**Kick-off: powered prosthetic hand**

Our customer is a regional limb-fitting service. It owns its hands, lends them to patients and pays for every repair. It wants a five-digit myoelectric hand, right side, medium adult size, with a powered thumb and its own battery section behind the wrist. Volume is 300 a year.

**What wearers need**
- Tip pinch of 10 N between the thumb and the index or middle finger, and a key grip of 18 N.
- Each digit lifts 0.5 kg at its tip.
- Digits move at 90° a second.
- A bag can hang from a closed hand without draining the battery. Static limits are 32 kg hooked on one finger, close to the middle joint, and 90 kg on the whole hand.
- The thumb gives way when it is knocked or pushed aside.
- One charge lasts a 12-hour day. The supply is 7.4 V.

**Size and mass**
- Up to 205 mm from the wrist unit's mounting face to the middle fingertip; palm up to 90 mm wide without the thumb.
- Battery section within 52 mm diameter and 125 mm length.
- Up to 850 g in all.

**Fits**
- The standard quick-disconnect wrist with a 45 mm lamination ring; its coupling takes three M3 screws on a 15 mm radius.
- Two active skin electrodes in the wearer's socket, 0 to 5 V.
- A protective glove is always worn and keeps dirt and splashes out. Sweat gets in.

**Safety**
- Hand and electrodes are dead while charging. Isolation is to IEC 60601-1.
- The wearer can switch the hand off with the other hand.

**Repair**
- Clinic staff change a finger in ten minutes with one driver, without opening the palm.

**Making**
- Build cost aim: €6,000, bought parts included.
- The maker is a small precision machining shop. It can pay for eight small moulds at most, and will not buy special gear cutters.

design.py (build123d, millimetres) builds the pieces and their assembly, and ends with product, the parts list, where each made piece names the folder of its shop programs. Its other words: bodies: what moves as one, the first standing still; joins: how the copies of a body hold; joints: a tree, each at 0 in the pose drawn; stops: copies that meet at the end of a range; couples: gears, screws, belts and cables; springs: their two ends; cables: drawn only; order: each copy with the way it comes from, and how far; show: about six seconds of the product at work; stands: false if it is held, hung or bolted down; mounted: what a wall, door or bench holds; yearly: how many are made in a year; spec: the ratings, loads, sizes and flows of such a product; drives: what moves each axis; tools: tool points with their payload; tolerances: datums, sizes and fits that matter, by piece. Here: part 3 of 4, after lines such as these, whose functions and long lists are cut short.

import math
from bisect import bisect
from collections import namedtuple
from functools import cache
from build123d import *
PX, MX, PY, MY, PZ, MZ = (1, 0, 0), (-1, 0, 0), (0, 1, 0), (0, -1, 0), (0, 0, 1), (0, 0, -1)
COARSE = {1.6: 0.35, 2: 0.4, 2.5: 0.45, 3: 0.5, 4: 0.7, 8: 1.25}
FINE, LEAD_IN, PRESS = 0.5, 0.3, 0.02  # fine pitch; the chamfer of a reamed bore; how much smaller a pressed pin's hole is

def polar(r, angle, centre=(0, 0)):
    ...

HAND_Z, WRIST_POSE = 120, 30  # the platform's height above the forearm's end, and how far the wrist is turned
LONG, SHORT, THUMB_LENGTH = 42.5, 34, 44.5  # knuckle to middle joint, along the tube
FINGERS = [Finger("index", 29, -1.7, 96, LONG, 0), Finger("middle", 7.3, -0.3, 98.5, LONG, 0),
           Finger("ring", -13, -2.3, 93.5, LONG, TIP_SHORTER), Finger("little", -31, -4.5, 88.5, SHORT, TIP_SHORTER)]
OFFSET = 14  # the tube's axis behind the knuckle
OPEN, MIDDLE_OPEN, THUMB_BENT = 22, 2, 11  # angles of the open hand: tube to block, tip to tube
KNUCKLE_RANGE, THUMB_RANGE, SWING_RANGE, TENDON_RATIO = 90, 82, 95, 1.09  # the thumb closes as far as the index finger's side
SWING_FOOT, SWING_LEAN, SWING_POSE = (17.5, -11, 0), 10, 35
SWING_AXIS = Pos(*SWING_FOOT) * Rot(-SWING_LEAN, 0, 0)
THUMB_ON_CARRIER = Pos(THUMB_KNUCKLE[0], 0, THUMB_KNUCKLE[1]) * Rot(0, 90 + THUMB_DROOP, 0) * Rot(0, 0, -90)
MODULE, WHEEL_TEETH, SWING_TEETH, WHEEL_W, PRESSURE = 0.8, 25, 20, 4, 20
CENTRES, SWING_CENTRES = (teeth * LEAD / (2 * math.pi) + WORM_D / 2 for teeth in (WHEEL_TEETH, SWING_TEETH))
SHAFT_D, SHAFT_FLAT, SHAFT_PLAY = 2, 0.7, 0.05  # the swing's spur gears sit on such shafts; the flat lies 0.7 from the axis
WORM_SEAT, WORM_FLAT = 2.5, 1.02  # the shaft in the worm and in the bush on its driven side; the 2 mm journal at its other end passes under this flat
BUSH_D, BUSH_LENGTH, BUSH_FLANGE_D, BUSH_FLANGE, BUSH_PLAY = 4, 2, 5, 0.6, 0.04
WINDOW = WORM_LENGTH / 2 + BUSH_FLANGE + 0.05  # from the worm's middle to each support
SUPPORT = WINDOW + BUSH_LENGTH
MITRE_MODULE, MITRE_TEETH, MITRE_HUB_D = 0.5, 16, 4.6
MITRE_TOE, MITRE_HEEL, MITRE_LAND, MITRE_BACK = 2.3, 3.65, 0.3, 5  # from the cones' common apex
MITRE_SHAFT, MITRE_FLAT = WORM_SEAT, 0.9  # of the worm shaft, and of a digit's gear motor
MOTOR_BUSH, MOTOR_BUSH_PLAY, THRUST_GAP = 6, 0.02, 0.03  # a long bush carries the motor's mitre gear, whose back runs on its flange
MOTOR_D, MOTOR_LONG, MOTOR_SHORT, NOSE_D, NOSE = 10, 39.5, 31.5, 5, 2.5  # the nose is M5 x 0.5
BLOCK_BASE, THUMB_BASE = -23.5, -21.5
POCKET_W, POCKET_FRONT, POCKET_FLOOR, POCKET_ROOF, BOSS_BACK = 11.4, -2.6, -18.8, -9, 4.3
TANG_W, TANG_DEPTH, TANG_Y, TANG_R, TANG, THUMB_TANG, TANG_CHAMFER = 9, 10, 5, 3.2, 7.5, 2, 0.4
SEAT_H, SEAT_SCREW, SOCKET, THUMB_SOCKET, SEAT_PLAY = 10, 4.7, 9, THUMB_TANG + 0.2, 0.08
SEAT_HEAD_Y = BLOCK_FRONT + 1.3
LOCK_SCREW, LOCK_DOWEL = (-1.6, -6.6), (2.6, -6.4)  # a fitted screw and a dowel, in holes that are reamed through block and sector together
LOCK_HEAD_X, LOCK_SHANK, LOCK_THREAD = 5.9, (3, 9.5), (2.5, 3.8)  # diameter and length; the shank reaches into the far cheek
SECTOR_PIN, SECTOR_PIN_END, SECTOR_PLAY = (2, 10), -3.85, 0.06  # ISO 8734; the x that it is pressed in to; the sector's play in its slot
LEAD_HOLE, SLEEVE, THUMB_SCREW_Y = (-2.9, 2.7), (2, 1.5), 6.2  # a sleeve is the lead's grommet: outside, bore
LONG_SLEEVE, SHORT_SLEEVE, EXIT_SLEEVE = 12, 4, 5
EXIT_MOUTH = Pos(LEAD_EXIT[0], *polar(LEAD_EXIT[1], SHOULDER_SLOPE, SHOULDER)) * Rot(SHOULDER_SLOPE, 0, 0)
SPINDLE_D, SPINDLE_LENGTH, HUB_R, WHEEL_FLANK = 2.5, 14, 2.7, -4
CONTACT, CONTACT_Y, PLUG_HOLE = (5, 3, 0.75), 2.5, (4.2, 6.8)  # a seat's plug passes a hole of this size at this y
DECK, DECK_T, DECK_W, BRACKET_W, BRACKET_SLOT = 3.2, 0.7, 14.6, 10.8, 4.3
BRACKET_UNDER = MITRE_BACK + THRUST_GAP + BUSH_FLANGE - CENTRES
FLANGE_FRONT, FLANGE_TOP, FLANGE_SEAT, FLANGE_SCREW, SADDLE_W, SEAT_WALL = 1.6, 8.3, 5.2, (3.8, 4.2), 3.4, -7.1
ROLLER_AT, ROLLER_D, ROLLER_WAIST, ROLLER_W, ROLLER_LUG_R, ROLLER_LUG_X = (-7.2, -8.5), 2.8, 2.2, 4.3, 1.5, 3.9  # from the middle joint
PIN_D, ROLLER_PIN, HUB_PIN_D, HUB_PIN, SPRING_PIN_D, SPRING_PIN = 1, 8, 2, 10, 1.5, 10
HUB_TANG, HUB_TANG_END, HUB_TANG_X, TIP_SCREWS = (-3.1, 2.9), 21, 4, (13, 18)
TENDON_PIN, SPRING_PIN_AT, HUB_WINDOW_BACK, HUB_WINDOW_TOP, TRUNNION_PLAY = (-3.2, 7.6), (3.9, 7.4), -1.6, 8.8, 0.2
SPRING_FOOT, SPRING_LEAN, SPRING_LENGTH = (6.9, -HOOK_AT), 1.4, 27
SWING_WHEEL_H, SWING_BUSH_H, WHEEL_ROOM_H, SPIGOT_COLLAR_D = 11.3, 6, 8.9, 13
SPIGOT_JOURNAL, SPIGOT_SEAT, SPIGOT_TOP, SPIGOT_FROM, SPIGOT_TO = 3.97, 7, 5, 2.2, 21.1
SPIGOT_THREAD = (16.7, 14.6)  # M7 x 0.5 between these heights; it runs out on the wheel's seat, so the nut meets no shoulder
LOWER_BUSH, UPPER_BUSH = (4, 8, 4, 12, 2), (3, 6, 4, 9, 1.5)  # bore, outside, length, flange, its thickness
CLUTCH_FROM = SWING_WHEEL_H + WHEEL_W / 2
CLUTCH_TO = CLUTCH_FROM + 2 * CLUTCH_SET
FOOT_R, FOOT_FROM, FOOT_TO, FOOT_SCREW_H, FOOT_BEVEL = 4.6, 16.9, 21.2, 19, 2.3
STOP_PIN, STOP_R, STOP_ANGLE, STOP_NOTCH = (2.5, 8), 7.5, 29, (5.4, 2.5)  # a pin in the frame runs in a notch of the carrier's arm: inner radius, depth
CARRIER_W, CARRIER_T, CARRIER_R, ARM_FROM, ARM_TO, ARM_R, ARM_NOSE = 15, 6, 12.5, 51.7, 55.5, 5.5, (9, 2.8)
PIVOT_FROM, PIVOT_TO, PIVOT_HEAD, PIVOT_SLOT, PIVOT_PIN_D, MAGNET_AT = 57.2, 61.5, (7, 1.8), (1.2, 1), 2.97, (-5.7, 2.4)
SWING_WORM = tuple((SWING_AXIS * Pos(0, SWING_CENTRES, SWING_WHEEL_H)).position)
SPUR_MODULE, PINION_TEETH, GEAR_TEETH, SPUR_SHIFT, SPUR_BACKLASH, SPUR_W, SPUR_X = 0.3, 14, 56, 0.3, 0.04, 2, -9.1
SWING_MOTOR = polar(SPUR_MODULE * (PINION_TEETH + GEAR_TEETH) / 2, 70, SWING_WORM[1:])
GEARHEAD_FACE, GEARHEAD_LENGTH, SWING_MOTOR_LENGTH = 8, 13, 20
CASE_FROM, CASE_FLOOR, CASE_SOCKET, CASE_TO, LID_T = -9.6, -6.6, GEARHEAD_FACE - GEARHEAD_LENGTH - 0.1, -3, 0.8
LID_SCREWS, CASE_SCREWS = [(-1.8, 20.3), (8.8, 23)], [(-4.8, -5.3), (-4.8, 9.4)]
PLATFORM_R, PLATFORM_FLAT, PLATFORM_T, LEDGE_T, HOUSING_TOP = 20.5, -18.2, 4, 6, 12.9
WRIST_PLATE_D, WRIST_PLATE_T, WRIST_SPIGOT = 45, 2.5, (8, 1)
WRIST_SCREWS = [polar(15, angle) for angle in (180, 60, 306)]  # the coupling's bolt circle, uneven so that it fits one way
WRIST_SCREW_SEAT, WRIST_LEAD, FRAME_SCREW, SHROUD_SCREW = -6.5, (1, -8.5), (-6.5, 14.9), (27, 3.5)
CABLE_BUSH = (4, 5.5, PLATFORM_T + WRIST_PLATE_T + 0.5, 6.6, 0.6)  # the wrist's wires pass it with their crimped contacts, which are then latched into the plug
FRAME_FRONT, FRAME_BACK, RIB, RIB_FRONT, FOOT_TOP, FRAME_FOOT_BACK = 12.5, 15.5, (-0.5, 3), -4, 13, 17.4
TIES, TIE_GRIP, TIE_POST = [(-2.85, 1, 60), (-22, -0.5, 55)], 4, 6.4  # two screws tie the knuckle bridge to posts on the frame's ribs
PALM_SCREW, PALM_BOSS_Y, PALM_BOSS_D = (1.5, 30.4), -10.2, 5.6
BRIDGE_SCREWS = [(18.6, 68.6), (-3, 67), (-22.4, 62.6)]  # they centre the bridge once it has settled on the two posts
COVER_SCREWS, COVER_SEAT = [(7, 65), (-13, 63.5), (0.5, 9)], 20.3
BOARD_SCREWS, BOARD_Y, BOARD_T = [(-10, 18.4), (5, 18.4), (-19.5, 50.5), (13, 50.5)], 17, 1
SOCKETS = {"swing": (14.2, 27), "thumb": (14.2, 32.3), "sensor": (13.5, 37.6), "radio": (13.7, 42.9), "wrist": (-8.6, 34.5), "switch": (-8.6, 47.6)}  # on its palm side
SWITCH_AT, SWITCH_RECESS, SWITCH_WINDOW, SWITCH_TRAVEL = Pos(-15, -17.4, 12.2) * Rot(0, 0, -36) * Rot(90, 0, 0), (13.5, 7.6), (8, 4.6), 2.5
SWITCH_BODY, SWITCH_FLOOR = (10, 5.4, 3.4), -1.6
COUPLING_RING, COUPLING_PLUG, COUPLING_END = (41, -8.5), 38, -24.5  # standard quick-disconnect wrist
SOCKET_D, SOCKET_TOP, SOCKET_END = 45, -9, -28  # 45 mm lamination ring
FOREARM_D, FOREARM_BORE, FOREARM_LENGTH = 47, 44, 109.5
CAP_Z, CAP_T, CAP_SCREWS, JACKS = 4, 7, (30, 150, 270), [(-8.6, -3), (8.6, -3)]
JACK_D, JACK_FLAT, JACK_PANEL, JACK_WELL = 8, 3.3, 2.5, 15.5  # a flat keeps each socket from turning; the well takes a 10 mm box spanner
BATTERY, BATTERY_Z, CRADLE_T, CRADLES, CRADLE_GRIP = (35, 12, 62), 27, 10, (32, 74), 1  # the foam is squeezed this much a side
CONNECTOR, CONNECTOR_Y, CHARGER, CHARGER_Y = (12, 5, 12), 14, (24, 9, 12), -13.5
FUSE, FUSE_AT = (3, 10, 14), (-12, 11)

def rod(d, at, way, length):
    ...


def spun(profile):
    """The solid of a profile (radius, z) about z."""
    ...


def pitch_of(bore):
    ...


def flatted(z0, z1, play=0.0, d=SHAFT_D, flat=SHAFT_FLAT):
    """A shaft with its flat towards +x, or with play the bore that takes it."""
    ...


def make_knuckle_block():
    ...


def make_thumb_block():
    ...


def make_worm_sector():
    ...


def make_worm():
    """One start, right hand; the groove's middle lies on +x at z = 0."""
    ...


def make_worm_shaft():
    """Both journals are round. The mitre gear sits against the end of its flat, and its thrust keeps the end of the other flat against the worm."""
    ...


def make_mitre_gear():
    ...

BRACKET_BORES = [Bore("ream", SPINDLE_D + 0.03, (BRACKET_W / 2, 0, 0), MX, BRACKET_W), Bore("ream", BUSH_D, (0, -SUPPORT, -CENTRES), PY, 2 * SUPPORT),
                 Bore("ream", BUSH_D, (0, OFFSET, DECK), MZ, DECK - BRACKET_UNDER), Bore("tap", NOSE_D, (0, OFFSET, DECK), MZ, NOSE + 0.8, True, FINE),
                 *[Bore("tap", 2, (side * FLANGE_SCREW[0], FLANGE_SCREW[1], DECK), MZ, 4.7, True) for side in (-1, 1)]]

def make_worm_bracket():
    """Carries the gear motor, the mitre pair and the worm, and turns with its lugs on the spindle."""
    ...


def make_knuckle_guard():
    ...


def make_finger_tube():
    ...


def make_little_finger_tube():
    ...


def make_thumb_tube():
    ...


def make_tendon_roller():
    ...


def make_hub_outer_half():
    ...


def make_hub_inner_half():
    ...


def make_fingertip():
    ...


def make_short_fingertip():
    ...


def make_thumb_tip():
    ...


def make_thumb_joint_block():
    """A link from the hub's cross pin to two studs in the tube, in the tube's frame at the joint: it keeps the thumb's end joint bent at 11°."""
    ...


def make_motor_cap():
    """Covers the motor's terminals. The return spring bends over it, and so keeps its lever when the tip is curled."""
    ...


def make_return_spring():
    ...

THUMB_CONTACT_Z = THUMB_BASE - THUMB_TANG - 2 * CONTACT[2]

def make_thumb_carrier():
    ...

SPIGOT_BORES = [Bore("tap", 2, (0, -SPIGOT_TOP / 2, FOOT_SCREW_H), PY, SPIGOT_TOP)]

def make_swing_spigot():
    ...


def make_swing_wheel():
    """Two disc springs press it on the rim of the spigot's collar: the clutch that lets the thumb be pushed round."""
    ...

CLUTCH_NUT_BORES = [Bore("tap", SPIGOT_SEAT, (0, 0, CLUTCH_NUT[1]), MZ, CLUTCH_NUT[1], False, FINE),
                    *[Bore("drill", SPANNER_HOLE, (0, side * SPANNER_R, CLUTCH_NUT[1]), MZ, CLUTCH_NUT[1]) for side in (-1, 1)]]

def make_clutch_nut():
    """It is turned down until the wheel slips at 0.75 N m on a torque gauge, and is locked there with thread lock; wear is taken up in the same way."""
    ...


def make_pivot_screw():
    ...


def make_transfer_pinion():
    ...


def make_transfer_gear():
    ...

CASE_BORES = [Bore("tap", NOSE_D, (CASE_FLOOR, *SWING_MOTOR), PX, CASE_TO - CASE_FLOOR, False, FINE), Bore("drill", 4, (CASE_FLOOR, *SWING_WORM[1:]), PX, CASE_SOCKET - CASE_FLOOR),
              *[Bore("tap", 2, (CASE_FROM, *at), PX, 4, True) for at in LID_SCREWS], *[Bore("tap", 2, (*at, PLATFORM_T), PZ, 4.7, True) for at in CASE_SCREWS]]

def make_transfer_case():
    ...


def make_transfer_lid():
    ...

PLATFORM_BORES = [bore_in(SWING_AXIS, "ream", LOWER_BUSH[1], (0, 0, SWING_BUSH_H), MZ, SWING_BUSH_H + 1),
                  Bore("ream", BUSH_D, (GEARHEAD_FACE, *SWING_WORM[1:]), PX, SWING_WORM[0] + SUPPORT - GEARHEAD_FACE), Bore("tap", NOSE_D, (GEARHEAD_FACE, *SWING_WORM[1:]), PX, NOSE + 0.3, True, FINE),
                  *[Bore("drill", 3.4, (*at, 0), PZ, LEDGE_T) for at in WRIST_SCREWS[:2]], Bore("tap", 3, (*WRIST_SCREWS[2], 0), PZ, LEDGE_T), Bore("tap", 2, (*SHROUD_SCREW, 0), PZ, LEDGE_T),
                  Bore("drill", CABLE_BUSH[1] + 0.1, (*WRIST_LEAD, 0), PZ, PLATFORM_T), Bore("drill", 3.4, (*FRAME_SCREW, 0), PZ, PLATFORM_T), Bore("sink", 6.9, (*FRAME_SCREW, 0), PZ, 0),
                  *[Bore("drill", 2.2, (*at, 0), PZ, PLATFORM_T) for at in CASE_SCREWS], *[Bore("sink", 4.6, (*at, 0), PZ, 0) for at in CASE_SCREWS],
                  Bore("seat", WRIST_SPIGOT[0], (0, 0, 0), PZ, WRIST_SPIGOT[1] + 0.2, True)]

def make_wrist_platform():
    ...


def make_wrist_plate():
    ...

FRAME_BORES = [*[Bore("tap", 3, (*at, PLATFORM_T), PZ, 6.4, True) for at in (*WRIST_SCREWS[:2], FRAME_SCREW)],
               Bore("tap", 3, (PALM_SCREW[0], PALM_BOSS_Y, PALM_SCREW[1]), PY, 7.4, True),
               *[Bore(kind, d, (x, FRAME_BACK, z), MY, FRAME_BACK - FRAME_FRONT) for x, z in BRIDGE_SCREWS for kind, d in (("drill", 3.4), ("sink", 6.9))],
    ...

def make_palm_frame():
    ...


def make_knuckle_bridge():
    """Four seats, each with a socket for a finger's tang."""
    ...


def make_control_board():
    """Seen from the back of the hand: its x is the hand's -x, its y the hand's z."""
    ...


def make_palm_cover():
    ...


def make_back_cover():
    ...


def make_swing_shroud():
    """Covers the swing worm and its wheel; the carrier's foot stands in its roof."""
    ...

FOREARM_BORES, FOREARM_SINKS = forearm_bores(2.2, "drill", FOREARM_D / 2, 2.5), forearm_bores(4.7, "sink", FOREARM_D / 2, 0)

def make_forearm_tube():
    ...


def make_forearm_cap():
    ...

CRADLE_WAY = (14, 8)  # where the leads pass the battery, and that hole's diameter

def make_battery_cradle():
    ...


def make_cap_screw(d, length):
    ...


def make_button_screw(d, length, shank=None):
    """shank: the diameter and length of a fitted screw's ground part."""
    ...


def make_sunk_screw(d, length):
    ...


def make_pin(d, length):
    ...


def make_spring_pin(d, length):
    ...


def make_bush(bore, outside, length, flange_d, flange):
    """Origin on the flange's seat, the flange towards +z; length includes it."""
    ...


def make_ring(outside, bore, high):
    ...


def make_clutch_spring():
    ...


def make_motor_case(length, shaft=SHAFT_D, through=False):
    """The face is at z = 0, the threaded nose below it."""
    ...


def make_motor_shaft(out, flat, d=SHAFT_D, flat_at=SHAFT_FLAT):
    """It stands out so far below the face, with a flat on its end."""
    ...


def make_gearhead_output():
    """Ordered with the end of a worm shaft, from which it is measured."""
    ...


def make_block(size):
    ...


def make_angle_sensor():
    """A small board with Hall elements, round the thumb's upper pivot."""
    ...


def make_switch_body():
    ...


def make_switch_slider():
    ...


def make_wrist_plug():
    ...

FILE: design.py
def make_wrist_socket():
    rim, seat, bore, floor = SOCKET_D / 2, FOREARM_BORE / 2 - 0.05, COUPLING_PLUG / 2 + 0.05, COUPLING_END - 0.05
    with BuildPart() as part:
        add(spun([(0, -10.5), (2.95, -10.5), (2.95, floor), (bore, floor), (bore, SOCKET_TOP), (rim, SOCKET_TOP), (rim, FOREARM_LENGTH - HAND_Z), (seat, FOREARM_LENGTH - HAND_Z), (seat, SOCKET_END), (0, SOCKET_END)]))
    return part.part


def make_battery():
    with BuildPart() as part:
        with BuildSketch():
            RectangleRounded(*BATTERY[:2], 3)
        extrude(amount=BATTERY[2])
    return part.part


def make_jack(bore):
    """Panel socket: the flange is at z = 0 and below, the M8 barrel with its flat above."""
    with BuildPart() as part:
        add([rod(10, (0, 0, 0), MZ, 1.5), flatted(0, 11, 0, JACK_D, JACK_FLAT)])
        add(rod(bore, (0, 0, -1.5), PZ, 9.5), mode=Mode.SUBTRACT)
    return part.part


def make_jack_nut():
    with BuildPart() as part:
        with BuildSketch():
            RegularPolygon(5, 6, major_radius=False)
            Circle(4, mode=Mode.SUBTRACT)
        extrude(amount=2)
    return part.part


def make_magnet():
    with BuildPart() as part:
        Cylinder(1, 1, align=(Align.CENTER, Align.CENTER, Align.MIN))
    return part.part


# ================================================================ assembly
def facing(at, way, x=None):
    """A place whose z points that way."""
    return (Plane(origin=at, x_dir=x, z_dir=way) if x else Plane(origin=at, z_dir=way)).location


def spot(place, *at):
    return [round(v, 3) for v in (place * Pos(*at)).position]


def way(place, *to):
    return [round(v, 5) for v in (place * Pos(*to)).position - place.position]


HAND = Pos(0, 0, HAND_Z) * Rot(0, 0, WRIST_POSE)
SWING = HAND * SWING_AXIS
CARRIER = SWING * Rot(0, 0, -SWING_POSE)
NAMES = [f.name for f in FINGERS] + ["thumb"]
LENGTHS = [f.length for f in FINGERS] + [THUMB_LENGTH]
BLOCKS = [HAND * Pos(f.x, f.y, f.z) for f in FINGERS] + [CARRIER * THUMB_ON_CARRIER]
DIGITS = [block * Rot(OPEN, 0, 0) for block in BLOCKS]
JOINTS = [digit * Pos(0, OFFSET, length) for digit, length in zip(DIGITS, LENGTHS)]
HUBS = [joint * Rot(THUMB_BENT if name == "thumb" else MIDDLE_OPEN, 0, 0) for joint, name in zip(JOINTS, NAMES)]
SPRINGS = [joint * Pos(0, *SPRING_FOOT) * Rot(SPRING_LEAN, 0, 0) for joint in JOINTS[:4]]
WORMS = [digit * facing((0, 0, -CENTRES), PY, PZ) for digit in DIGITS] + [SWING * facing((0, SWING_CENTRES, SWING_WHEEL_H), PX, MY)]
DRIVEN = [1] * len(DIGITS) + [-1]  # the end of each worm that its drive comes from
APEXES = [digit * Pos(0, OFFSET, -CENTRES) * Rot(0, 0, 180 / MITRE_TEETH - 90) for digit in DIGITS]
MOTORS = [apex * Pos(0, 0, CENTRES + DECK) for apex in APEXES]
GEARHEAD = WORMS[5] * facing((0, 0, GEARHEAD_FACE - SWING_WORM[0]), MZ, PX)
MESH = (0, SWING_MOTOR[0] - SWING_WORM[1], SWING_MOTOR[1] - SWING_WORM[2])
GEAR = HAND * facing((SPUR_X, *SWING_WORM[1:]), PX, MESH)
PINION = HAND * facing((SPUR_X, *SWING_MOTOR), PX, MESH) * Rot(0, 0, 180 / PINION_TEETH)
SWING_DRIVE = PINION * Pos(0, 0, CASE_TO - SPUR_X)
BOARD_AT = HAND * facing((0, BOARD_Y, 0), PY, MX)
RADIO = HAND * facing((RIB[1], 5, 46), PX, PY)
BACKS = [DECK + (MOTOR_SHORT if length == SHORT else MOTOR_LONG) for length in LENGTHS]
FLOORS = [BLOCK_BASE - TANG] * len(FINGERS) + [THUMB_BASE - THUMB_TANG]
SWITCH = HAND * SWITCH_AT

if __name__ == "__main__":
    block, sector, worm, shaft, mitre = make_knuckle_block(), make_worm_sector(), make_worm(), make_worm_shaft(), make_mitre_gear()
    bracket, guard, tube, roller, spring = make_worm_bracket(), make_knuckle_guard(), make_finger_tube(), make_tendon_roller(), make_return_spring()
    outer, inner, tip, short_tip, cradle = make_hub_outer_half(), make_hub_inner_half(), make_fingertip(), make_short_fingertip(), make_battery_cradle()
    bush, wide_bush = (make_bush(d + BUSH_PLAY, BUSH_D, BUSH_LENGTH + BUSH_FLANGE, BUSH_FLANGE_D, BUSH_FLANGE) for d in (SHAFT_D, WORM_SEAT))
    motor, output = make_motor_case(MOTOR_LONG, MITRE_SHAFT), make_motor_shaft(DECK + CENTRES - MITRE_TOE - 0.1, MITRE_BACK - MITRE_TOE + 0.2, MITRE_SHAFT, MITRE_FLAT)
    long_bush, disc = make_bush(MITRE_SHAFT + MOTOR_BUSH_PLAY, BUSH_D, MOTOR_BUSH + BUSH_FLANGE, BUSH_FLANGE_D, BUSH_FLANGE), make_clutch_spring()
    spindle, dowel = make_pin(SPINDLE_D, SPINDLE_LENGTH), make_pin(*SECTOR_PIN)
    short_pin, hub_pin, spring_pin, contact = make_spring_pin(PIN_D, ROLLER_PIN), make_pin(HUB_PIN_D, HUB_PIN), make_pin(SPRING_PIN_D, SPRING_PIN), make_block(CONTACT)
    flange_screw, small_screw, lock_screw, tip_screw = make_cap_screw(2, 6), make_cap_screw(2, 4), make_button_screw(LOCK_THREAD[0], LOCK_SHANK[1] + LOCK_THREAD[1], LOCK_SHANK), make_button_screw(2.2, 8)
    finger_screw, cover_screw, sunk_screw, case_screw = make_button_screw(3, 12), make_button_screw(3, 8), make_sunk_screw(3, 8), make_sunk_screw(2, 8)
    wrist_screw, tie_screw, jack_nut, motor_cap = make_cap_screw(3, 16), make_cap_screw(3, 8), make_jack_nut(), make_motor_cap()
    sleeve, short_sleeve, exit_sleeve = make_ring(*SLEEVE, LONG_SLEEVE), make_ring(*SLEEVE, SHORT_SLEEVE), make_ring(*SLEEVE, EXIT_SLEEVE)
    assembly = Compound(children=[
        Pos(0, 0, 0) * make_forearm_tube(),  # Forearm tube-1
        Pos(0, 0, 0) * make_forearm_cap(),  # Forearm cap-1
        *[facing(bore.at, -Vector(bore.way)) * Pos(0, 0, -0.1) * case_screw for bore in FOREARM_BORES],  # Cap screw
        Pos(*JACKS[0], CAP_Z) * make_jack(5.6),  # Charge socket-1
        Pos(*JACKS[1], CAP_Z) * make_jack(5),  # Electrode socket-1
        *[Pos(*at, CAP_Z + JACK_PANEL) * jack_nut for at in JACKS],  # Socket nut
        Pos(0, CONNECTOR_Y, CAP_Z + CAP_T) * make_block(CONNECTOR),  # Battery connector-1
        Pos(0, CHARGER_Y, CAP_Z + CAP_T) * make_block(CHARGER),  # Charger-1
        Pos(*FUSE_AT, CAP_Z + CAP_T) * make_block(FUSE),  # Main fuse-1
        Pos(0, 0, BATTERY_Z) * make_battery(),  # Battery-1
        *[Pos(0, 0, z) * cradle for z in CRADLES],  # Battery cradle
        HAND * make_wrist_socket(),  # Wrist socket-1
        HAND * make_wrist_plug(),  # Wrist plug-1
        HAND * make_wrist_plate(),  # Wrist plate-1
        *[HAND * facing((*at, WRIST_SCREW_SEAT), MZ) * wrist_screw for at in WRIST_SCREWS[:2]],  # Wrist screw
        HAND * facing((*WRIST_SCREWS[2], WRIST_SCREW_SEAT), MZ) * make_cap_screw(3, 12),  # Short wrist screw-1
        HAND * make_wrist_platform(),  # Wrist platform-1
        HAND * Pos(*WRIST_LEAD, PLATFORM_T) * make_bush(*CABLE_BUSH),  # Cable bush-1
        HAND * make_palm_frame(),  # Palm frame-1
        HAND * make_knuckle_bridge(),  # Knuckle bridge-1
        *[HAND * facing((x, FRAME_BACK - 0.1, z), PY) * sunk_screw for x, z in BRIDGE_SCREWS],  # Frame screw
        HAND * facing((*FRAME_SCREW, 0.1), MZ) * sunk_screw,  # Frame screw
        BLOCKS[4] * facing((0, THUMB_SCREW_Y, THUMB_BASE - CARRIER_T + 0.1), MZ) * sunk_screw,  # Frame screw
        *[HAND * Pos(x, y, z + TIE_GRIP) * tie_screw for x, y, z in TIES],  # Tie screw
        BOARD_AT * make_control_board(),  # Control board-1
        *[HAND * facing((x, BOARD_Y + BOARD_T, z), PY) * small_screw for x, z in BOARD_SCREWS],  # Small screw
        *[HAND * facing((CASE_FROM - LID_T, *at), MX) * small_screw for at in LID_SCREWS],  # Small screw
        RADIO * make_block((9, 12, 1.5)),  # Radio module-1
        SWING * Pos(0, 0, PIVOT_FROM) * make_angle_sensor(),  # Angle sensor-1
        HAND * make_palm_cover(),  # Palm cover-1
        HAND * make_back_cover(),  # Back cover-1
        HAND * make_swing_shroud(),  # Swing shroud-1
        *[HAND * facing((x, COVER_SEAT, z), PY) * cover_screw for x, z in COVER_SCREWS],  # Cover screw
        HAND * facing((PALM_SCREW[0], PALM_BOSS_Y - 1.5, PALM_SCREW[1]), MY) * cover_screw,  # Cover screw
        SWITCH * make_switch_body(),  # Switch body-1
        SWITCH * Pos(SWITCH_TRAVEL / 2, 0, 0) * make_switch_slider(),  # Switch slider-1
        SWING * Pos(0, 0, SWING_BUSH_H) * make_bush(*LOWER_BUSH),  # Lower swing bush-1
        CARRIER * Pos(0, 0, ARM_TO) * make_bush(*UPPER_BUSH),  # Upper swing bush-1
        CARRIER * make_swing_spigot(),  # Swing spigot-1
        SWING * Pos(0, 0, SWING_WHEEL_H) * Rot(0, 0, 90) * make_swing_wheel(),  # Swing wheel-1
        CARRIER * Pos(0, 0, CLUTCH_FROM) * disc,  # Clutch spring-1
        CARRIER * facing((0, 0, CLUTCH_TO), MZ) * disc,  # Clutch spring-2
        CARRIER * Pos(0, 0, CLUTCH_TO) * make_clutch_nut(),  # Clutch nut-1

        CARRIER * make_thumb_carrier(),  # Thumb carrier-1
        CARRIER * facing((0, 0.2 - FOOT_R, FOOT_SCREW_H), MY) * flange_screw,  # Foot screw-1
        CARRIER * Pos(*MAGNET_AT, ARM_TO - 1) * make_magnet(),  # Magnet-1
        SWING * make_pivot_screw(),  # Pivot screw-1
        SWING * Pos(*polar(STOP_R, STOP_ANGLE), PIVOT_TO - STOP_PIN[1]) * make_pin(*STOP_PIN),  # Stop pin-1
        GEARHEAD * make_motor_case(GEARHEAD_LENGTH, through=True),  # Swing gearhead-1
        WORMS[5] * facing((0, 0, SUPPORT), MZ, PX) * make_gearhead_output(),  # Swing gearhead output-1
        GEAR * Pos(0, 0, GEARHEAD_FACE - GEARHEAD_LENGTH - SPUR_X) * make_motor_shaft(GEARHEAD_FACE - GEARHEAD_LENGTH - SPUR_X, SPUR_W),  # Swing gearhead input-1
        GEAR * make_transfer_gear(),  # Transfer gear-1
        PINION * make_transfer_pinion(),  # Transfer pinion-1
        SWING_DRIVE * make_motor_case(SWING_MOTOR_LENGTH),  # Swing motor-1
        SWING_DRIVE * make_motor_shaft(CASE_TO - SPUR_X, SPUR_W),  # Swing motor shaft-1
        HAND * make_transfer_case(),  # Transfer case-1
        HAND * facing((CASE_FROM - LID_T, 0, 0), PX, PY) * make_transfer_lid(),  # Transfer lid-1
        *[HAND * facing((*at, 0.05), MZ) * case_screw for at in CASE_SCREWS],  # Case screw
        *[at * block for at in BLOCKS[:4]],  # Knuckle block
        BLOCKS[4] * make_thumb_block(),  # Thumb block-1
        *[at * facing((0, SEAT_HEAD_Y, BLOCK_BASE - SEAT_SCREW), MY) * finger_screw for at in BLOCKS[:4]],  # Finger screw
        *[at * Pos(0, CONTACT_Y, floor - CONTACT[2]) * contact for at, floor in zip(BLOCKS, FLOORS)],  # Digit contact
        *[at * Pos(0, CONTACT_Y, floor - 2 * CONTACT[2]) * contact for at, floor in zip(BLOCKS, FLOORS)],  # Seat contact
        *[at * Pos(*LEAD_HOLE, POCKET_FLOOR - LONG_SLEEVE) * sleeve for at in BLOCKS[:4]],  # Lead sleeve
        *[BLOCKS[4] * Pos(*LEAD_HOLE, top - SHORT_SLEEVE) * short_sleeve for top in (POCKET_FLOOR, THUMB_CONTACT_Z)],  # Short lead sleeve
        *[at * EXIT_MOUTH * Pos(0, 0, -EXIT_SLEEVE) * exit_sleeve for at in BLOCKS],  # Exit sleeve
        *[at * facing((0, 0, 0), PX, MZ) * sector for at in DIGITS],  # Worm sector
        *[at * facing((LOCK_HEAD_X, *LOCK_SCREW), PX) * lock_screw for at in BLOCKS],  # Lock screw
        *[at * facing((SECTOR_PIN_END, *LOCK_DOWEL), PX) * dowel for at in BLOCKS],  # Sector pin
        *[at * facing((-SPINDLE_LENGTH / 2, 0, 0), PX) * spindle for at in BLOCKS],  # Spindle
        *[at * bracket for at in DIGITS],  # Worm bracket
        *[at * guard for at in DIGITS],  # Knuckle guard
        *[at * worm for at in WORMS],  # Worm
        *[at * facing((0, 0, side * WINDOW), (0, 0, -side)) * wide_bush for at, side in zip(WORMS, DRIVEN)],  # Wide worm bush
        *[at * facing((0, 0, -side * WINDOW), (0, 0, side)) * bush for at, side in zip(WORMS, DRIVEN)],  # Worm bush
        *[at * facing((0, OFFSET, BRACKET_UNDER), MZ) * long_bush for at in DIGITS],  # Motor bush
        *[at * Pos(0, 0, -SUPPORT) * shaft for at in WORMS[:5]],  # Worm shaft
        *[at * facing((0, 0, OFFSET), MZ, PX) * mitre for at in WORMS[:5]],  # Mitre gear
        *[at * mitre for at in APEXES],  # Mitre gear
        *[MOTORS[i] * motor for i in (0, 1, 2, 4)],  # Gear motor
        *[MOTORS[i] * output for i in (0, 1, 2, 4)],  # Gear motor shaft
        MOTORS[3] * make_motor_case(MOTOR_SHORT, MITRE_SHAFT),  # Short gear motor-1
        MOTORS[3] * output,  # Short gear motor shaft-1
        *[at * Pos(0, OFFSET, back) * motor_cap for at, back in zip(DIGITS[:4], BACKS)],  # Motor cap
        *[at * Pos(0, OFFSET, 0) * tube for at in DIGITS[:3]],  # Finger tube
        DIGITS[3] * Pos(0, OFFSET, 0) * make_little_finger_tube(),  # Little finger tube-1
        DIGITS[4] * Pos(0, OFFSET, 0) * make_thumb_tube(),  # Thumb tube-1
        *[at * Pos(side * FLANGE_SCREW[0], FLANGE_SCREW[1], FLANGE_SEAT) * flange_screw for at in DIGITS for side in (-1, 1)],  # Flange screw
        HAND * Pos(*SHROUD_SCREW, LEDGE_T + 2) * flange_screw,  # Flange screw
        *[at * facing((0, *ROLLER_AT), PX) * roller for at in JOINTS[:4]],  # Tendon roller
        *[at * facing((-ROLLER_PIN / 2, *ROLLER_AT), PX) * short_pin for at in JOINTS[:4]],  # Short pin
        *[at * facing((-SPRING_PIN / 2, *SPRING_PIN_AT), PX) * spring_pin for at in HUBS],  # Hub pin
        *[at * facing((-HUB_PIN / 2, *TENDON_PIN), PX) * hub_pin for at in HUBS],  # Tendon pin
        *[at * outer for at in HUBS],  # Hub outer half
        *[at * inner for at in HUBS],  # Hub inner half
        *[at * facing((HUB_TANG_X, 0, z), PX) * tip_screw for at in HUBS for z in TIP_SCREWS],  # Tip screw
        *[at * spring for at in SPRINGS],  # Return spring
        HUBS[0] * tip,  # Conductive fingertip-1
        HUBS[1] * tip,  # Fingertip-1
        *[at * short_tip for at in HUBS[2:4]],  # Short fingertip
        HUBS[4] * make_thumb_tip(),  # Thumb tip-1
        JOINTS[4] * make_thumb_joint_block(),  # Thumb joint block-1
    ])


# ================================================================ product
def made(folder, material, finish, **more):
    return {"folder": folder, "material": material, "finish": finish, **more}


def nose_thread():
    return [{"male": True, "d": NOSE_D, "pitch": FINE, "from": [0, 0, 0], "to": [0, 0, -NOSE]}]


def female(d, pitch, start, end):
    return {"male": False, "d": d, "pitch": pitch, "from": list(start), "to": list(end)}


def tapped(table):
    return [female(b.d, pitch_of(b), b.at, Vector(b.at) + Vector(b.way) * b.deep) for b in table if b.kind == "tap"]


def copies(name, *numbers):
    return [f"{name}-{n}" for n in numbers]


ALLOY, TITANIUM, NYLON = "aluminium 7075-T6", "titanium grade 2", "PA6-GF30"
BRONZE = "phosphor bronze"
SILVER, TITANIUM_GREY, BLACK, COVER_BLACK = "anodised aluminium", "titanium", "#16181b plastic", "#1b1e22 paint"
GEARBOX = "all-steel planetary gearbox 64:1, 0.2 N m, 0.3 for a moment, 2.5 mm shaft with a flat"
GEAR_MOTOR = f"coreless DC gear motor 10 mm, 7.4 V 3 W, wound for 24,000 rpm at 6 V, with suppression capacitor, {GEARBOX}"
SHORT_MOTOR = f"coreless DC gear motor 10 mm, short, 7.4 V 1.5 W, wound for 24,000 rpm at 6 V, with suppression capacitor, {GEARBOX}"
SWING_MOTOR_NAME, GEARHEAD_NAME = "coreless DC motor 10 x 20, 7.4 V 2 W, wound for 24,000 rpm at 6 V, with suppression capacitor", "planetary gearbox 10 mm 16:1 with input shaft, 0.1 N m"
WRIST_UNIT, SWITCH_NAME = "quick-disconnect prosthetic wrist, 45 mm, with detent ring and 6-pole coaxial slip ring for 7 A", "slide switch SPDT with ribbed knob, 12 V 0.3 A"
JACK_THREAD = [{"male": True, "d": 8, "pitch": 0.75, "from": [0, 0, 0], "to": [0, 0, 7]}]

PIECES = {
    "Forearm tube": made("forearm_tube", "aluminium 6061-T6", "#121417 paint"),
    "Forearm cap": made("forearm_cap", "ABS", BLACK),
    "Battery cradle": made("battery_cradle", "foam", "dark grey plastic"),
    "Wrist plate": made("wrist_plate", ALLOY, "aluminium"),
    "Wrist platform": made("wrist_platform", ALLOY, SILVER, threads=tapped(PLATFORM_BORES)),
    "Palm frame": made("palm_frame", ALLOY, SILVER, threads=tapped(FRAME_BORES)),
    "Knuckle bridge": made("knuckle_bridge", ALLOY, SILVER),
    "Control board": made("control_board", "FR4", "green plastic"),
    "Palm cover": made("palm_cover", "PA12", COVER_BLACK),
    "Back cover": made("back_cover", "PA12", COVER_BLACK),
    "Swing shroud": made("swing_shroud", "PA12", COVER_BLACK),
    "Swing spigot": made("swing_spigot", "stainless steel 303", "stainless steel"),
    "Swing wheel": made("swing_wheel", BRONZE, "bronze"),
    "Clutch nut": made("clutch_nut", "alloy steel 42CrMo4", "blackened steel", threads=tapped(CLUTCH_NUT_BORES)),
    "Thumb carrier": made("thumb_carrier", ALLOY, SILVER),
    "Pivot screw": made("pivot_screw", "stainless steel 303", "stainless steel", threads=[{"male": True, "d": 4, "pitch": COARSE[4], "from": [0, 0, PIVOT_TO - 1.2], "to": [0, 0, PIVOT_FROM + 0.1]}]),
    "Transfer gear": made("transfer_gear", "brass C360", "brass"),
    "Transfer pinion": made("transfer_pinion", "stainless steel 303", "stainless steel"),
    "Transfer case": made("transfer_case", ALLOY, "aluminium", threads=tapped(CASE_BORES)),
    "Transfer lid": made("transfer_lid", "aluminium 5052-H32", "aluminium"),
    "Knuckle block": made("knuckle_block", ALLOY, SILVER),
    "Thumb block": made("thumb_block", ALLOY, SILVER),
    "Worm sector": made("worm_sector", "copper-nickel-tin bronze CuNi15Sn8", "bronze"),  # age-hardened, yields at 620 MPa
    "Worm bracket": made("worm_bracket", ALLOY, "aluminium", threads=tapped(BRACKET_BORES)),
    "Knuckle guard": made("knuckle_guard", NYLON, BLACK),
    "Worm": made("worm", "case-hardening steel 16MnCr5", "steel"),
    "Worm shaft": made("worm_shaft", "tool steel O1", "steel"),
    "Mitre gear": made("mitre_gear", "alloy steel 42CrMo4", "steel"),
    "Finger tube": made("finger_tube", TITANIUM, TITANIUM_GREY),
    "Little finger tube": made("little_finger_tube", TITANIUM, TITANIUM_GREY),
    "Thumb tube": made("thumb_tube", TITANIUM, TITANIUM_GREY),
    "Tendon roller": made("tendon_roller", "acetal (POM)", "white plastic"),
    "Hub outer half": made("hub_outer_half", NYLON, BLACK),
    "Hub inner half": made("hub_inner_half", NYLON, BLACK),
    "Motor cap": made("motor_cap", "PA12", BLACK),
    "Return spring": made("return_spring", "stainless steel 304", "stainless steel"),
    "Conductive fingertip": made("fingertip", "TPU", "#cfcbc2 plastic"),  # a conductive grade, for touch screens
    "Fingertip": made("fingertip", "TPU", BLACK),
    "Short fingertip": made("short_fingertip", "TPU", BLACK),
    "Thumb tip": made("thumb_tip", "TPU", BLACK),
    "Thumb joint block": made("thumb_joint_block", "PA12", COVER_BLACK),
    "Gear motor": {"bought": GEAR_MOTOR, "finish": "steel", "grams": 15, "threads": nose_thread()},
    "Gear motor shaft": {"bought": GEAR_MOTOR, "finish": "steel", "grams": 0.5},
    "Short gear motor": {"bought": SHORT_MOTOR, "finish": "steel", "grams": 13, "threads": nose_thread()},
    "Short gear motor shaft": {"bought": SHORT_MOTOR, "finish": "steel", "grams": 0.5},
    "Swing motor": {"bought": SWING_MOTOR_NAME, "finish": "steel", "grams": 8, "threads": nose_thread()},
    "Swing motor shaft": {"bought": SWING_MOTOR_NAME, "finish": "steel", "grams": 0.3},
    "Swing gearhead": {"bought": GEARHEAD_NAME, "finish": "steel", "grams": 6, "threads": nose_thread()},
    "Swing gearhead output": {"bought": GEARHEAD_NAME, "finish": "steel", "grams": 0.6},
    "Swing gearhead input": {"bought": GEARHEAD_NAME, "finish": "steel", "grams": 0.3},
    "Wrist plug": {"bought": WRIST_UNIT, "finish": "blackened steel", "grams": 70},  # its ball latch and contact rings are not drawn
    "Wrist socket": {"bought": WRIST_UNIT, "finish": "#d9dcd4 plastic", "grams": 40},
    "Switch body": {"bought": SWITCH_NAME, "finish": BLACK, "grams": 0.5},
    "Switch slider": {"bought": SWITCH_NAME, "finish": BLACK, "grams": 0.1},
    "Battery": {"bought": "lithium polymer battery 7.4 V 1.3 Ah with thermistor and protection circuit that cuts off at 6 A", "finish": "blue plastic", "grams": 58},
    "Battery connector": {"bought": "keyed 3-pole plug and socket MR30, 15 A", "finish": "yellow plastic", "grams": 2},  # drawn mated, as one
    "Charger": {"bought": "isolated medical charger module for two lithium cells (IEC 60601-1, 2 MOPP), 9 to 15 V in, 8.4 V 0.6 A out, with thermistor input and reverse blocking", "finish": "green plastic", "grams": 6},
    "Main fuse": {"bought": "resettable PTC fuse 16 V, holds 5 A", "finish": "yellow plastic", "grams": 0.8},
    "Charge socket": {"bought": "keyed 2-pole charge socket with an isolated break contact, M8, 12 V 2 A", "finish": "steel", "grams": 3, "threads": JACK_THREAD},
    "Electrode socket": {"bought": "keyed 4-pole panel socket, M8", "finish": "steel", "grams": 3, "threads": JACK_THREAD},
    "Socket nut": {"bought": "panel nut M8x0.75", "finish": "steel", "material": "brass C360", "threads": [female(8, 0.75, (0, 0, 0), (0, 0, 2))]},
    "Radio module": {"bought": "Bluetooth LE radio module 3.3 V, UART", "finish": "green plastic", "grams": 0.5},
    "Angle sensor": {"bought": "Hall angle sensor board 3.3 V, magnetic encoder with analogue output", "finish": "#18a67c plastic", "grams": 0.4},
    "Digit contact": {"bought": "2-pole contact pad, gold plated, 2 A", "finish": "gold", "grams": 0.1},
    "Seat contact": {"bought": "2-pole spring contact, gold plated, 2 A", "finish": "gold", "grams": 0.1},  # drawn pressed in by 0.4
    "Magnet": {"bought": "MAGNET 2x1"},
    # The flanges of a worm's two bushes take its thrust; they run in the worm's MoS2 grease.
    "Worm bush": {"bought": "flanged solid bronze bush 2 x 4 x 2.6, flange 5 x 0.6, drawn CuSn8", "material": "phosphor bronze", "finish": "bronze"},
    "Wide worm bush": {"bought": "flanged solid bronze bush 2.5 x 4 x 2.6, flange 5 x 0.6, drawn CuSn8", "material": "phosphor bronze", "finish": "bronze"},
    "Motor bush": {"bought": "flanged sintered bush 2.5 x 4 x 6.6, flange 5 x 0.6", "material": "sintered bronze", "finish": "bronze"},
    "Lower swing bush": {"bought": "flanged sintered bush 4 x 8 x 4, flange 12 x 2", "material": "sintered bronze", "finish": "bronze"},
    "Upper swing bush": {"bought": "flanged sintered bush 3 x 6 x 4, flange 9 x 1.5", "material": "sintered steel", "finish": "steel"},
    "Cable bush": {"bought": "nylon insulating bush 4 x 5.5 x 7", "material": "PA6", "finish": "white plastic"},
    "Lead sleeve": {"bought": "neoprene cable sleeve (grommet) 1.5 x 2 x 12", "material": "rubber CR", "finish": "black rubber"},
    "Short lead sleeve": {"bought": "neoprene cable sleeve (grommet) 1.5 x 2 x 4", "material": "rubber CR", "finish": "black rubber"},
    "Exit sleeve": {"bought": "silicone cable sleeve (grommet) 1.5 x 2 x 5", "material": "silicone", "finish": "black rubber"},
    "Clutch spring": {"bought": "disc spring DIN 2093 A 14 x 7.2 x 0.8, 1.1 high when free, pressed to 0.88 with 780 N", "material": "spring steel", "finish": "blackened steel"},
    "Spindle": {"bought": "hardened dowel pin 2.5 m6 x 14, steel, ISO 8734", "material": "bearing steel 100Cr6", "finish": "blackened steel"},
    "Sector pin": {"bought": "hardened dowel pin 2 m6 x 10, steel, ISO 8734", "material": "bearing steel 100Cr6", "finish": "blackened steel"},
    "Short pin": {"bought": "coiled spring pin ISO 8750 1 x 8", "material": "stainless spring steel 301", "finish": "stainless steel"},
    "Hub pin": {"bought": "dowel pin 1.5 m6 x 10, stainless, ISO 2338", "material": "stainless steel 303", "finish": "stainless steel"},
    "Tendon pin": {"bought": "hardened dowel pin 2 m6 x 10, stainless, ISO 8734 C1", "material": "stainless steel 420", "finish": "stainless steel"},
    "Stop pin": {"bought": "hardened dowel pin 2.5 m6 x 8, steel, ISO 8734", "material": "bearing steel 100Cr6", "finish": "steel"},
    # Screws in metal have a locking patch, and the pivot screw and the motors' noses go in with thread lock; stainless screws are A4-80. Button heads and countersunk M3 screws are ordered with six-lobed sockets.
    "Finger screw": {"bought": "ISO7380 M3x12", "finish": "stainless steel"},
    "Cover screw": {"bought": "ISO7380 M3x8", "finish": "stainless steel"},
    "Cap screw": {"bought": "ISO10642 M2x8", "finish": "blackened steel"},
    "Lock screw": {"bought": "fitted shoulder screw, shank 3 h6 x 9.5, M2.5 x 3.8, button head T8", "material": "stainless steel 316", "finish": "stainless steel",
                   "threads": [{"male": True, "d": LOCK_THREAD[0], "pitch": COARSE[LOCK_THREAD[0]], "from": [0, 0, -LOCK_SHANK[1]], "to": [0, 0, -LOCK_SHANK[1] - LOCK_THREAD[1]]}]},
    "Frame screw": {"bought": "ISO10642 M3x8"},
    "Case screw": {"bought": "ISO10642 M2x8"},
    "Wrist screw": {"bought": "ISO4762 M3x16"},
    "Tie screw": {"bought": "ISO4762 M3x8"},
    "Short wrist screw": {"bought": "ISO4762 M3x12"},
    "Flange screw": {"bought": "ISO4762 M2x6", "finish": "blackened steel"},
    "Foot screw": {"bought": "ISO4762 M2x6", "finish": "blackened steel"},
    "Small screw": {"bought": "ISO4762 M2x4"},
    "Tip screw": {"bought": "TAPPING 2.2x8", "finish": "stainless steel"},
}
PIECES["Swing spigot"]["threads"] = [{"male": True, "d": SPIGOT_SEAT, "pitch": FINE, "from": [0, 0, SPIGOT_THREAD[0]], "to": [0, 0, SPIGOT_THREAD[1]]}, *tapped(SPIGOT_BORES)]


TUBES = [*copies("Finger tube", 1, 2, 3), "Little finger tube-1", "Thumb tube-1"]
TIPS = ["Conductive fingertip-1", "Fingertip-1", *copies("Short fingertip", 1, 2), "Thumb tip-1"]
HOUSINGS = [*copies("Knuckle block", 1, 2, 3, 4), "Thumb block-1"]
PADS = [(-9.8, 38 - f.tip) for f in FINGERS] + [(-0.5, 35)]
CASES = [*copies("Gear motor", 1, 2, 3), "Short gear motor-1", "Gear motor-4"]
OUTPUTS = [*copies("Gear motor shaft", 1, 2, 3), "Short gear motor shaft-1", "Gear motor shaft-4"]
ON_CAP = ["Battery connector-1", "Charger-1", "Main fuse-1"]
TORQUES = {"index": (0.8, 1.7), "middle": (0.8, 1.7), "ring": (0.8, 1), "little": (0.4, 0.8), "thumb": (0.8, 1.7)}  # lasting and peak, N m


def put(what, place=HAND, towards=PZ, travel=20):
    """A step of the assembly: it comes from that way, in the frame of place."""
    return {"put": what if isinstance(what, list) else [what], "from": way(place, *towards), "travel": travel}


def put_by(what, place, *moves):
    return {"put": [what], "path": [way(place, *move) for move in moves]}


def first(what):
    return {"put": [what]}


def hinge(name, on, moves, place, axis, **more):
    return {"name": name, "type": "hinge", "on": on, "moves": moves, "at": spot(place, 0, 0, 0), "axis": way(place, *axis), **more}


def lead(d, finish, *stops):
    """A cable through stops (body, place, points ...), each point with the way that its neighbours give."""
    points = [(name, Vector(spot(place, *at))) for name, place, *rest in stops for at in rest]
    ways = [(b[1] - a[1]).normalized() for a, b in zip(points, points[1:])]
    ways = [(a + b).normalized() for a, b in zip([ways[0], *ways], [*ways, ways[-1]])]
    return {"d": d, "finish": finish, "through": [[name, [round(v, 3) for v in at], [round(v, 4) for v in to]] for (name, at), to in zip(points, ways)]}


bodies = {
    "forearm": [],
    "palm": ["Wrist plug-1", "Wrist plate-1", *copies("Wrist screw", 1, 2), "Short wrist screw-1", "Wrist platform-1", "Cable bush-1", "Palm frame-1", "Knuckle bridge-1", *copies("Frame screw", 1, 2, 3, 4),
             *copies("Tie screw", 1, 2), "Control board-1", *copies("Small screw", 1, 2, 3, 4, 5, 6), "Radio module-1", "Angle sensor-1", "Palm cover-1", "Back cover-1", "Swing shroud-1",
             *copies("Cover screw", 1, 2, 3, 4), "Switch body-1", "Lower swing bush-1", "Pivot screw-1", "Stop pin-1", "Swing gearhead-1", "Swing motor-1", "Transfer case-1", "Transfer lid-1",
             *copies("Case screw", 1, 2), "Wide worm bush-6", "Worm bush-6", "Flange screw-11"],
    "slider": ["Switch slider-1"],
    "carrier": ["Thumb carrier-1", "Upper swing bush-1", "Swing spigot-1", "Swing wheel-1", *copies("Clutch spring", 1, 2), "Clutch nut-1", "Foot screw-1", "Magnet-1", "Frame screw-5", "Short lead sleeve-2"],
    "swing worm": ["Worm-6", "Swing gearhead output-1"],
    "swing gear": ["Transfer gear-1", "Swing gearhead input-1"],
    "swing rotor": ["Transfer pinion-1", "Swing motor shaft-1"],
}
# On a drive shaft, glue is retaining compound that holds a gear lengthwise; the flat carries the torque. The worms sit dry on their flats, between their bushes.
# The sector's dowel has a transition fit, so retaining compound keeps it in the block.
# Pressed bushes, dowels and the roller's spring pin are sold oversize, and are drawn at the size of their holes
joins = [["Wrist socket-1", "Forearm tube-1", "glue"], *[[name, "Forearm tube-1", "glue"] for name in copies("Battery cradle", 1, 2)],
         *[["Battery-1", name, "press"] for name in copies("Battery cradle", 1, 2)], *[[name, "Forearm cap-1", "glue"] for name in ON_CAP],
         ["Short lead sleeve-2", "Thumb carrier-1", "glue"], ["Thumb joint block-1", "Thumb tube-1", "glue"], ["Switch body-1", "Palm cover-1", "glue"], ["Radio module-1", "Palm frame-1", "glue"],
         ["Angle sensor-1", "Palm frame-1", "glue"], ["Magnet-1", "Thumb carrier-1", "glue"], ["Cable bush-1", "Wrist platform-1", "glue"],
         ["Lower swing bush-1", "Wrist platform-1", "press"], ["Upper swing bush-1", "Thumb carrier-1", "press"],
         *[[name, "Wrist platform-1", "press"] for name in ("Wide worm bush-6", "Worm bush-6")], ["Stop pin-1", "Palm frame-1", "press"],
         ["Transfer gear-1", "Swing gearhead input-1", "glue"], ["Transfer pinion-1", "Swing motor shaft-1", "glue"]]
joints = [hinge("wrist", "forearm", "palm", HAND, PZ, holds_by=["Wrist plug-1", "Wrist socket-1"]),
          {"name": "switch", "type": "slide", "on": "palm", "moves": "slider", "at": spot(SWITCH, 0, 0, SWITCH_FLOOR), "axis": way(SWITCH, *PX), "range": [-SWITCH_TRAVEL, 0],
           "holds_by": ["Switch body-1", "Switch slider-1"]},
          hinge("thumb swing", "palm", "carrier", SWING * Pos(0, 0, SWING_WHEEL_H), PZ, range=[SWING_POSE - SWING_RANGE, SWING_POSE]),
          hinge("swing worm", "palm", "swing worm", WORMS[5], PZ), hinge("swing gear", "palm", "swing gear", GEAR, PZ), hinge("swing rotor", "palm", "swing rotor", PINION, PZ)]
couples = [{"follows": "swing worm", "drive": "thumb swing", "ratio": SWING_TEETH, "between": ["Worm-6", "Swing wheel-1"]},
           {"follows": "swing gear", "drive": "swing worm", "ratio": 16, "between": ["Swing gearhead input-1", "Swing gearhead output-1"], "unit": True},
           {"follows": "swing rotor", "drive": "swing gear", "ratio": -GEAR_TEETH / PINION_TEETH, "between": ["Transfer pinion-1", "Transfer gear-1"]}]
# A knuckle's gears are 1600:1 and pass 25%: gearbox 73, mitres 92, worm and its thrust face 38, polished and in MoS2 grease (friction 0.1).
# The long motor's lasting 2.2 mN m gives 0.8 N m, the short one's 1 mN m gives 0.4. At 6 V, the battery's lowest, they turn at 24,000 rpm, 90 degrees a second.
# The lapped flanks bear along a line: 650 to 750 MPa in that pinch and 500 at the lasting torque; the bronze bears 900 without going on yielding.
# With its whole payload at the tip, the little finger's short motor gives 140% of its lasting torque for half a stroke; then its worm holds.
# The swing's gears are 1280:1 and pass 28%: its motor's lasting 1.5 mN m gives 0.5 N m. The clutch is set to slip at 0.75 N m (780 N, friction 0.1, radii 6 and 3.6 mm).
#   Its two discs give 1650 N/mm, so 20 degrees of the nut are 0.045 N m; they are 0.16 mm short of flat, and 0.09 mm of wear brings it down to the drive's peak.
drives = [{"joint": "thumb swing", "by": ["Swing motor-1", "Swing motor shaft-1"], "rated": 0.5, "peak": 0.6, "speed": 90}]
stops = [{"joint": "thumb swing", "at": end, "between": ["Thumb carrier-1", "Stop pin-1"]} for end in (SWING_POSE - SWING_RANGE, SWING_POSE)]
springs, digit_groups = [], []

# Supply: the battery's 7.4 V (its own protection circuit) passes the main fuse and the wrist's slip ring, and comes by AWG 20 leads to the board's wrist socket (8.5 A a pin).
#   All current limits add up to 8.8 A. The controller keeps the sum under the battery's 5 A; should it fail, the battery's protection circuit cuts off at 6 A. Slip ring, plugs and leads bear 7 A.
#   Charging: socket, charger, main fuse, battery. The charger isolates the adapter's two poles from the battery, reads its thermistor, and leaves the socket dead when nothing is plugged in.
#   VM 7.4 V, 6 A: behind two MOSFETs on the board. Their gates go to minus through the palm's slide switch, the slip ring and the charge socket's break contact, in series:
#     with the hand switched off, a charge plug in or that wire broken, they cut all six drives, the controller and the electrodes.
#   Electrodes 7.4 V, 2 mA: from VM, through a 0.1 A fuse on the board and the slip ring, to the forearm's socket.
#   +3V3, 150 mA: from the board's regulator, for the controller, the motion sensor, the radio module and the angle sensor.
# Motors: six H-bridges (three DRV8411), limited to 1.86 A (thumb, index, middle; sockets of 2 A), 1.12 A (ring, little) and 0.84 A (swing).
#   A motor's current tells the controller when a digit meets something, and it switches that motor off.
#   Digits: socket, flat lead, seat contact, digit contact, flat lead, motor. Swing motor: socket, two leads, motor.
#   No brakes: the worms hold the load, helped by the friction of their thrust faces and of the gearboxes; the swing holds as much as its clutch.
# Sensors: the swing's angle sensor on an analogue input. The wearer's two active electrodes give 0 to 5 V, from the forearm's socket through the slip ring
#   to two analogue inputs, each behind a divider with a filter; with the electrodes unplugged both read zero.
# A digit's lead is a ribbon 1.2 wide of four high-flex cores, two for each pole (AWG 34: 40 strands of 0.025 in PFA; 0.04 mm2 a pole). Its loop at the knuckle is 25 mm long, and
#   the closed knuckle needs 21. It stays clear of the lug, and is nowhere bent tighter than R3.3: 11 times its thickness, 0.4% in a strand.
KNUCKLE_LOOP = [(1.5, -4.5), (3.5, -4.5), (5.3, -5.2), (7, -6.3), (8.7, -7.3), (10.6, -7.9), (12.6, -7.5), (14, -6.1), (14.4, -4.2), (13.9, -2.3), (12.8, -0.6), (11.6, 1)]
FLAT_LEAD, FLEX_LEAD, LEAD_BLACK, LEAD_RED, LEAD_WHITE, LEAD_GREY = 0.5, 0.3, "black rubber", "#a3262a plastic", "white plastic", "grey plastic"
FINGER_LEADS = [[(27.4, 5.8, 61.2), (22, 8, 60.6), (13, 9.2, 60.4), (9, 10.4, 59.6), (8, 13, 58.6), (7.6, 16.5, 57.8)],
                [(7, 7.4, 63), (6.2, 10, 60.4), (5.8, 13, 58.6), (5.2, 16.5, 57.8), (2.4, 18.6, 57)],
                [(-12.4, 5.6, 58.4), (-11, 9, 57.2), (-10.2, 13, 57), (-9.4, 16.5, 57)],
                [(-30.6, 3.6, 53.4), (-29.6, 9, 53), (-28.6, 14, 53.6), (-26.6, 17, 55.4), (-20, 18, 57), (-14.6, 18.8, 57)]]


def plug(name, aside=0.0, high=3):
    """Where a lead enters its socket on the board's palm side."""
    return SOCKETS[name][0] + aside, BOARD_Y - high, SOCKETS[name][1]


def pair(d, name, place, points):
    return [lead(d, finish, (name, place, *points(side))) for side, finish in ((1, LEAD_RED), (-1, LEAD_BLACK))]


def in_forearm(d, finish, *points):
    return lead(d, finish, ("forearm", Location(), *points))


cap_top, socket_floor, jack_top = CAP_Z + CAP_T, HAND_Z + SOCKET_END, CAP_Z + 11
connector_top, connector_front, connector_side = cap_top + CONNECTOR[2], CONNECTOR_Y - CONNECTOR[1] / 2, CONNECTOR[0] / 2
charger_face, charger_top, fuse_front = CHARGER_Y + CHARGER[1] / 2, cap_top + CHARGER[2], FUSE_AT[1] - FUSE[1] / 2
past_battery = lambda x, side=1: [(x, side * CRADLE_WAY[0], z) for z in (CRADLES[0] - 1, CRADLES[0] + 4, socket_floor)]
cables = [  # the forearm's leads, the switch's and the swing motor's have loops, so that the cap, the palm cover and the board can be lifted off
    *[in_forearm(d, finish, (x, -2, BATTERY_Z), (x, -1.6, BATTERY_Z - 3), (x, 3, cap_top + 9.5), (x, connector_front, cap_top + 9))
      for d, finish, x in ((1.5, LEAD_RED, -3), (0.8, LEAD_WHITE, 0), (1.5, LEAD_BLACK, 3))],  # the battery's plus, thermistor and minus
    in_forearm(1.5, LEAD_RED, (-connector_side, CONNECTOR_Y, cap_top + 3), (FUSE_AT[0] + FUSE[0] / 2, CONNECTOR_Y, cap_top + 3)),
    in_forearm(1.5, LEAD_RED, (FUSE_AT[0] - FUSE[0] / 2, 9, cap_top + 6), (-17, 8.4, cap_top + 8), (-17.4, 8.6, cap_top + 13), (-13, 11.6, cap_top + 16), (-5, CRADLE_WAY[0], cap_top + 16.4), *past_battery(-1.5)),
    in_forearm(1.5, LEAD_BLACK, (connector_side, CONNECTOR_Y + 1.8, cap_top + 3), (12, 16.2, cap_top + 3), (16.4, 12.8, cap_top + 7), (14, 12, connector_top + 1), (5, CRADLE_WAY[0], connector_top + 3.6), *past_battery(1.5)),
    *pair(1, "forearm", Location(), lambda s: [(JACKS[0][0] + 1.5 * s, JACKS[0][1], jack_top), (JACKS[0][0] + 1.5 * s, -4, jack_top + 3.4), (1.5 * s - 7.4, -8, jack_top + 5), (1.5 * s - 6.4, charger_face, jack_top + 5)]),
    in_forearm(1, LEAD_RED, (-2.4, charger_face, cap_top + 6), (-2.6, -3, cap_top + 6), (-5, 1.6, cap_top + 6), (-10.4, 2.8, cap_top + 6), (FUSE_AT[0], fuse_front, cap_top + 6)),
    *[in_forearm(d, finish, (x, charger_face, cap_top + 3), (x, connector_front, cap_top + 3)) for d, finish, x in ((0.8, LEAD_WHITE, 0), (1, LEAD_BLACK, 2.4))],
    in_forearm(0.8, LEAD_WHITE, (JACKS[0][0] - 0.8, -0.8, jack_top), (-10.6, -0.8, jack_top + 4), (-11.4, -4, charger_top + 0.4), (-8, -10.6, charger_top + 2.6), (-2.8, -13.8, charger_top + 5), *past_battery(-1.8, -1)),  # the interlock:
    in_forearm(0.8, LEAD_BLACK, (JACKS[0][0] + 0.8, -0.8, jack_top), (-7, -0.4, jack_top + 2.6), (-3.8, 2.6, jack_top + 3.8), (1, 7, cap_top + 6.6), (3, connector_front, cap_top + 6)),  # wrist, break contact, minus
    in_forearm(0.8, LEAD_RED, (JACKS[1][0] + 1.6, -1.8, jack_top), (11, -2.8, jack_top + 4.4), (10.6, -7, charger_top + 0.8), (6.8, -12, charger_top + 3), (2.6, -13.8, charger_top + 5.2), *past_battery(1.8, -1)),  # the electrodes' switched plus
    in_forearm(0.8, LEAD_BLACK, (5, connector_front, cap_top + 7.4), (5.6, 2, cap_top + 7.6), (6.6, -1, jack_top + 2.6), (JACKS[1][0] - 1.6, -1.8, jack_top)),
    in_forearm(1.2, LEAD_GREY, (JACKS[1][0], -4.4, jack_top), (8.6, -5, jack_top + 4), (7.4, -7.4, charger_top + 0.4), (4.4, -11, charger_top + 2.8), (0.8, -13.6, charger_top + 5.4), *past_battery(0, -1)),

    *[lead(1.5, finish, ("palm", HAND, *[(WRIST_LEAD[0] + x + dx, WRIST_LEAD[1] + y, z) for dx, z in ((0, -WRIST_PLATE_T), (0, 8), (-1.5, 17))], (x - 5.5, y - 8, 27), (x - 8.2, y - 6, 32 + up),
                         *[(*plug("wrist", aside, high)[:2], SOCKETS["wrist"][1] + up) for high in (18, 10)]))  # plus, minus, and four cores for the interlock and the electrodes
      for finish, x, y, aside, up in ((LEAD_RED, 0.7, -0.8, 1.5, 3), (LEAD_BLACK, 0.7, 0.8, 1.5, 0), (LEAD_GREY, -1, 0, -1.5, 0))],
    *[lead(0.6, finish, ("palm", SWITCH, (2 + 2 * s, 0, SWITCH_FLOOR - 4.5), (2.6 + s, 1.2, SWITCH_FLOOR - 7)),
           ("palm", HAND, (s - 10, -8.5, 21), (s - 12.5, -6, 32), (s - 13, -5, 46), (s - 12, -2, 52), (s - 11, 2.5, 51), plug("switch", s, 9), plug("switch", s))) for s, finish in ((0.5, LEAD_RED), (-0.5, LEAD_BLACK))],
    *pair(0.6, "palm", HAND, lambda s: [(CASE_TO + SWING_MOTOR_LENGTH, SWING_MOTOR[0] + 2, SWING_MOTOR[1] - s / 2), (19.4 + s / 2, 9, 19 - s / 2), (20 + s / 2, 12, 21), (20.4 + s / 2, 12.6, 25.4),
                                        (19, 10 - s / 2, 28.4), (16, 8.2 - s / 2, 27.6), plug("swing", -s / 2, 6.4), plug("swing", -s / 2)]),
    lead(0.8, LEAD_RED, ("palm", SWING, (-4, 8.5, PIVOT_FROM - 0.6), (-4.6, 11, PIVOT_FROM - 1.4)), ("palm", HAND, (12.4, 11.6, 51), (11, 10.4, 42), (12, 9.6, 37.8), plug("sensor", high=5.6), plug("sensor"))),
    lead(0.9, LEAD_BLACK, ("palm", HAND, (3.8, 9.5, 46), (4.6, 10.9, 45.4), (7, 9.6, 44.6), (12, 9, 43.4), plug("radio", high=5.6), plug("radio"))),
]
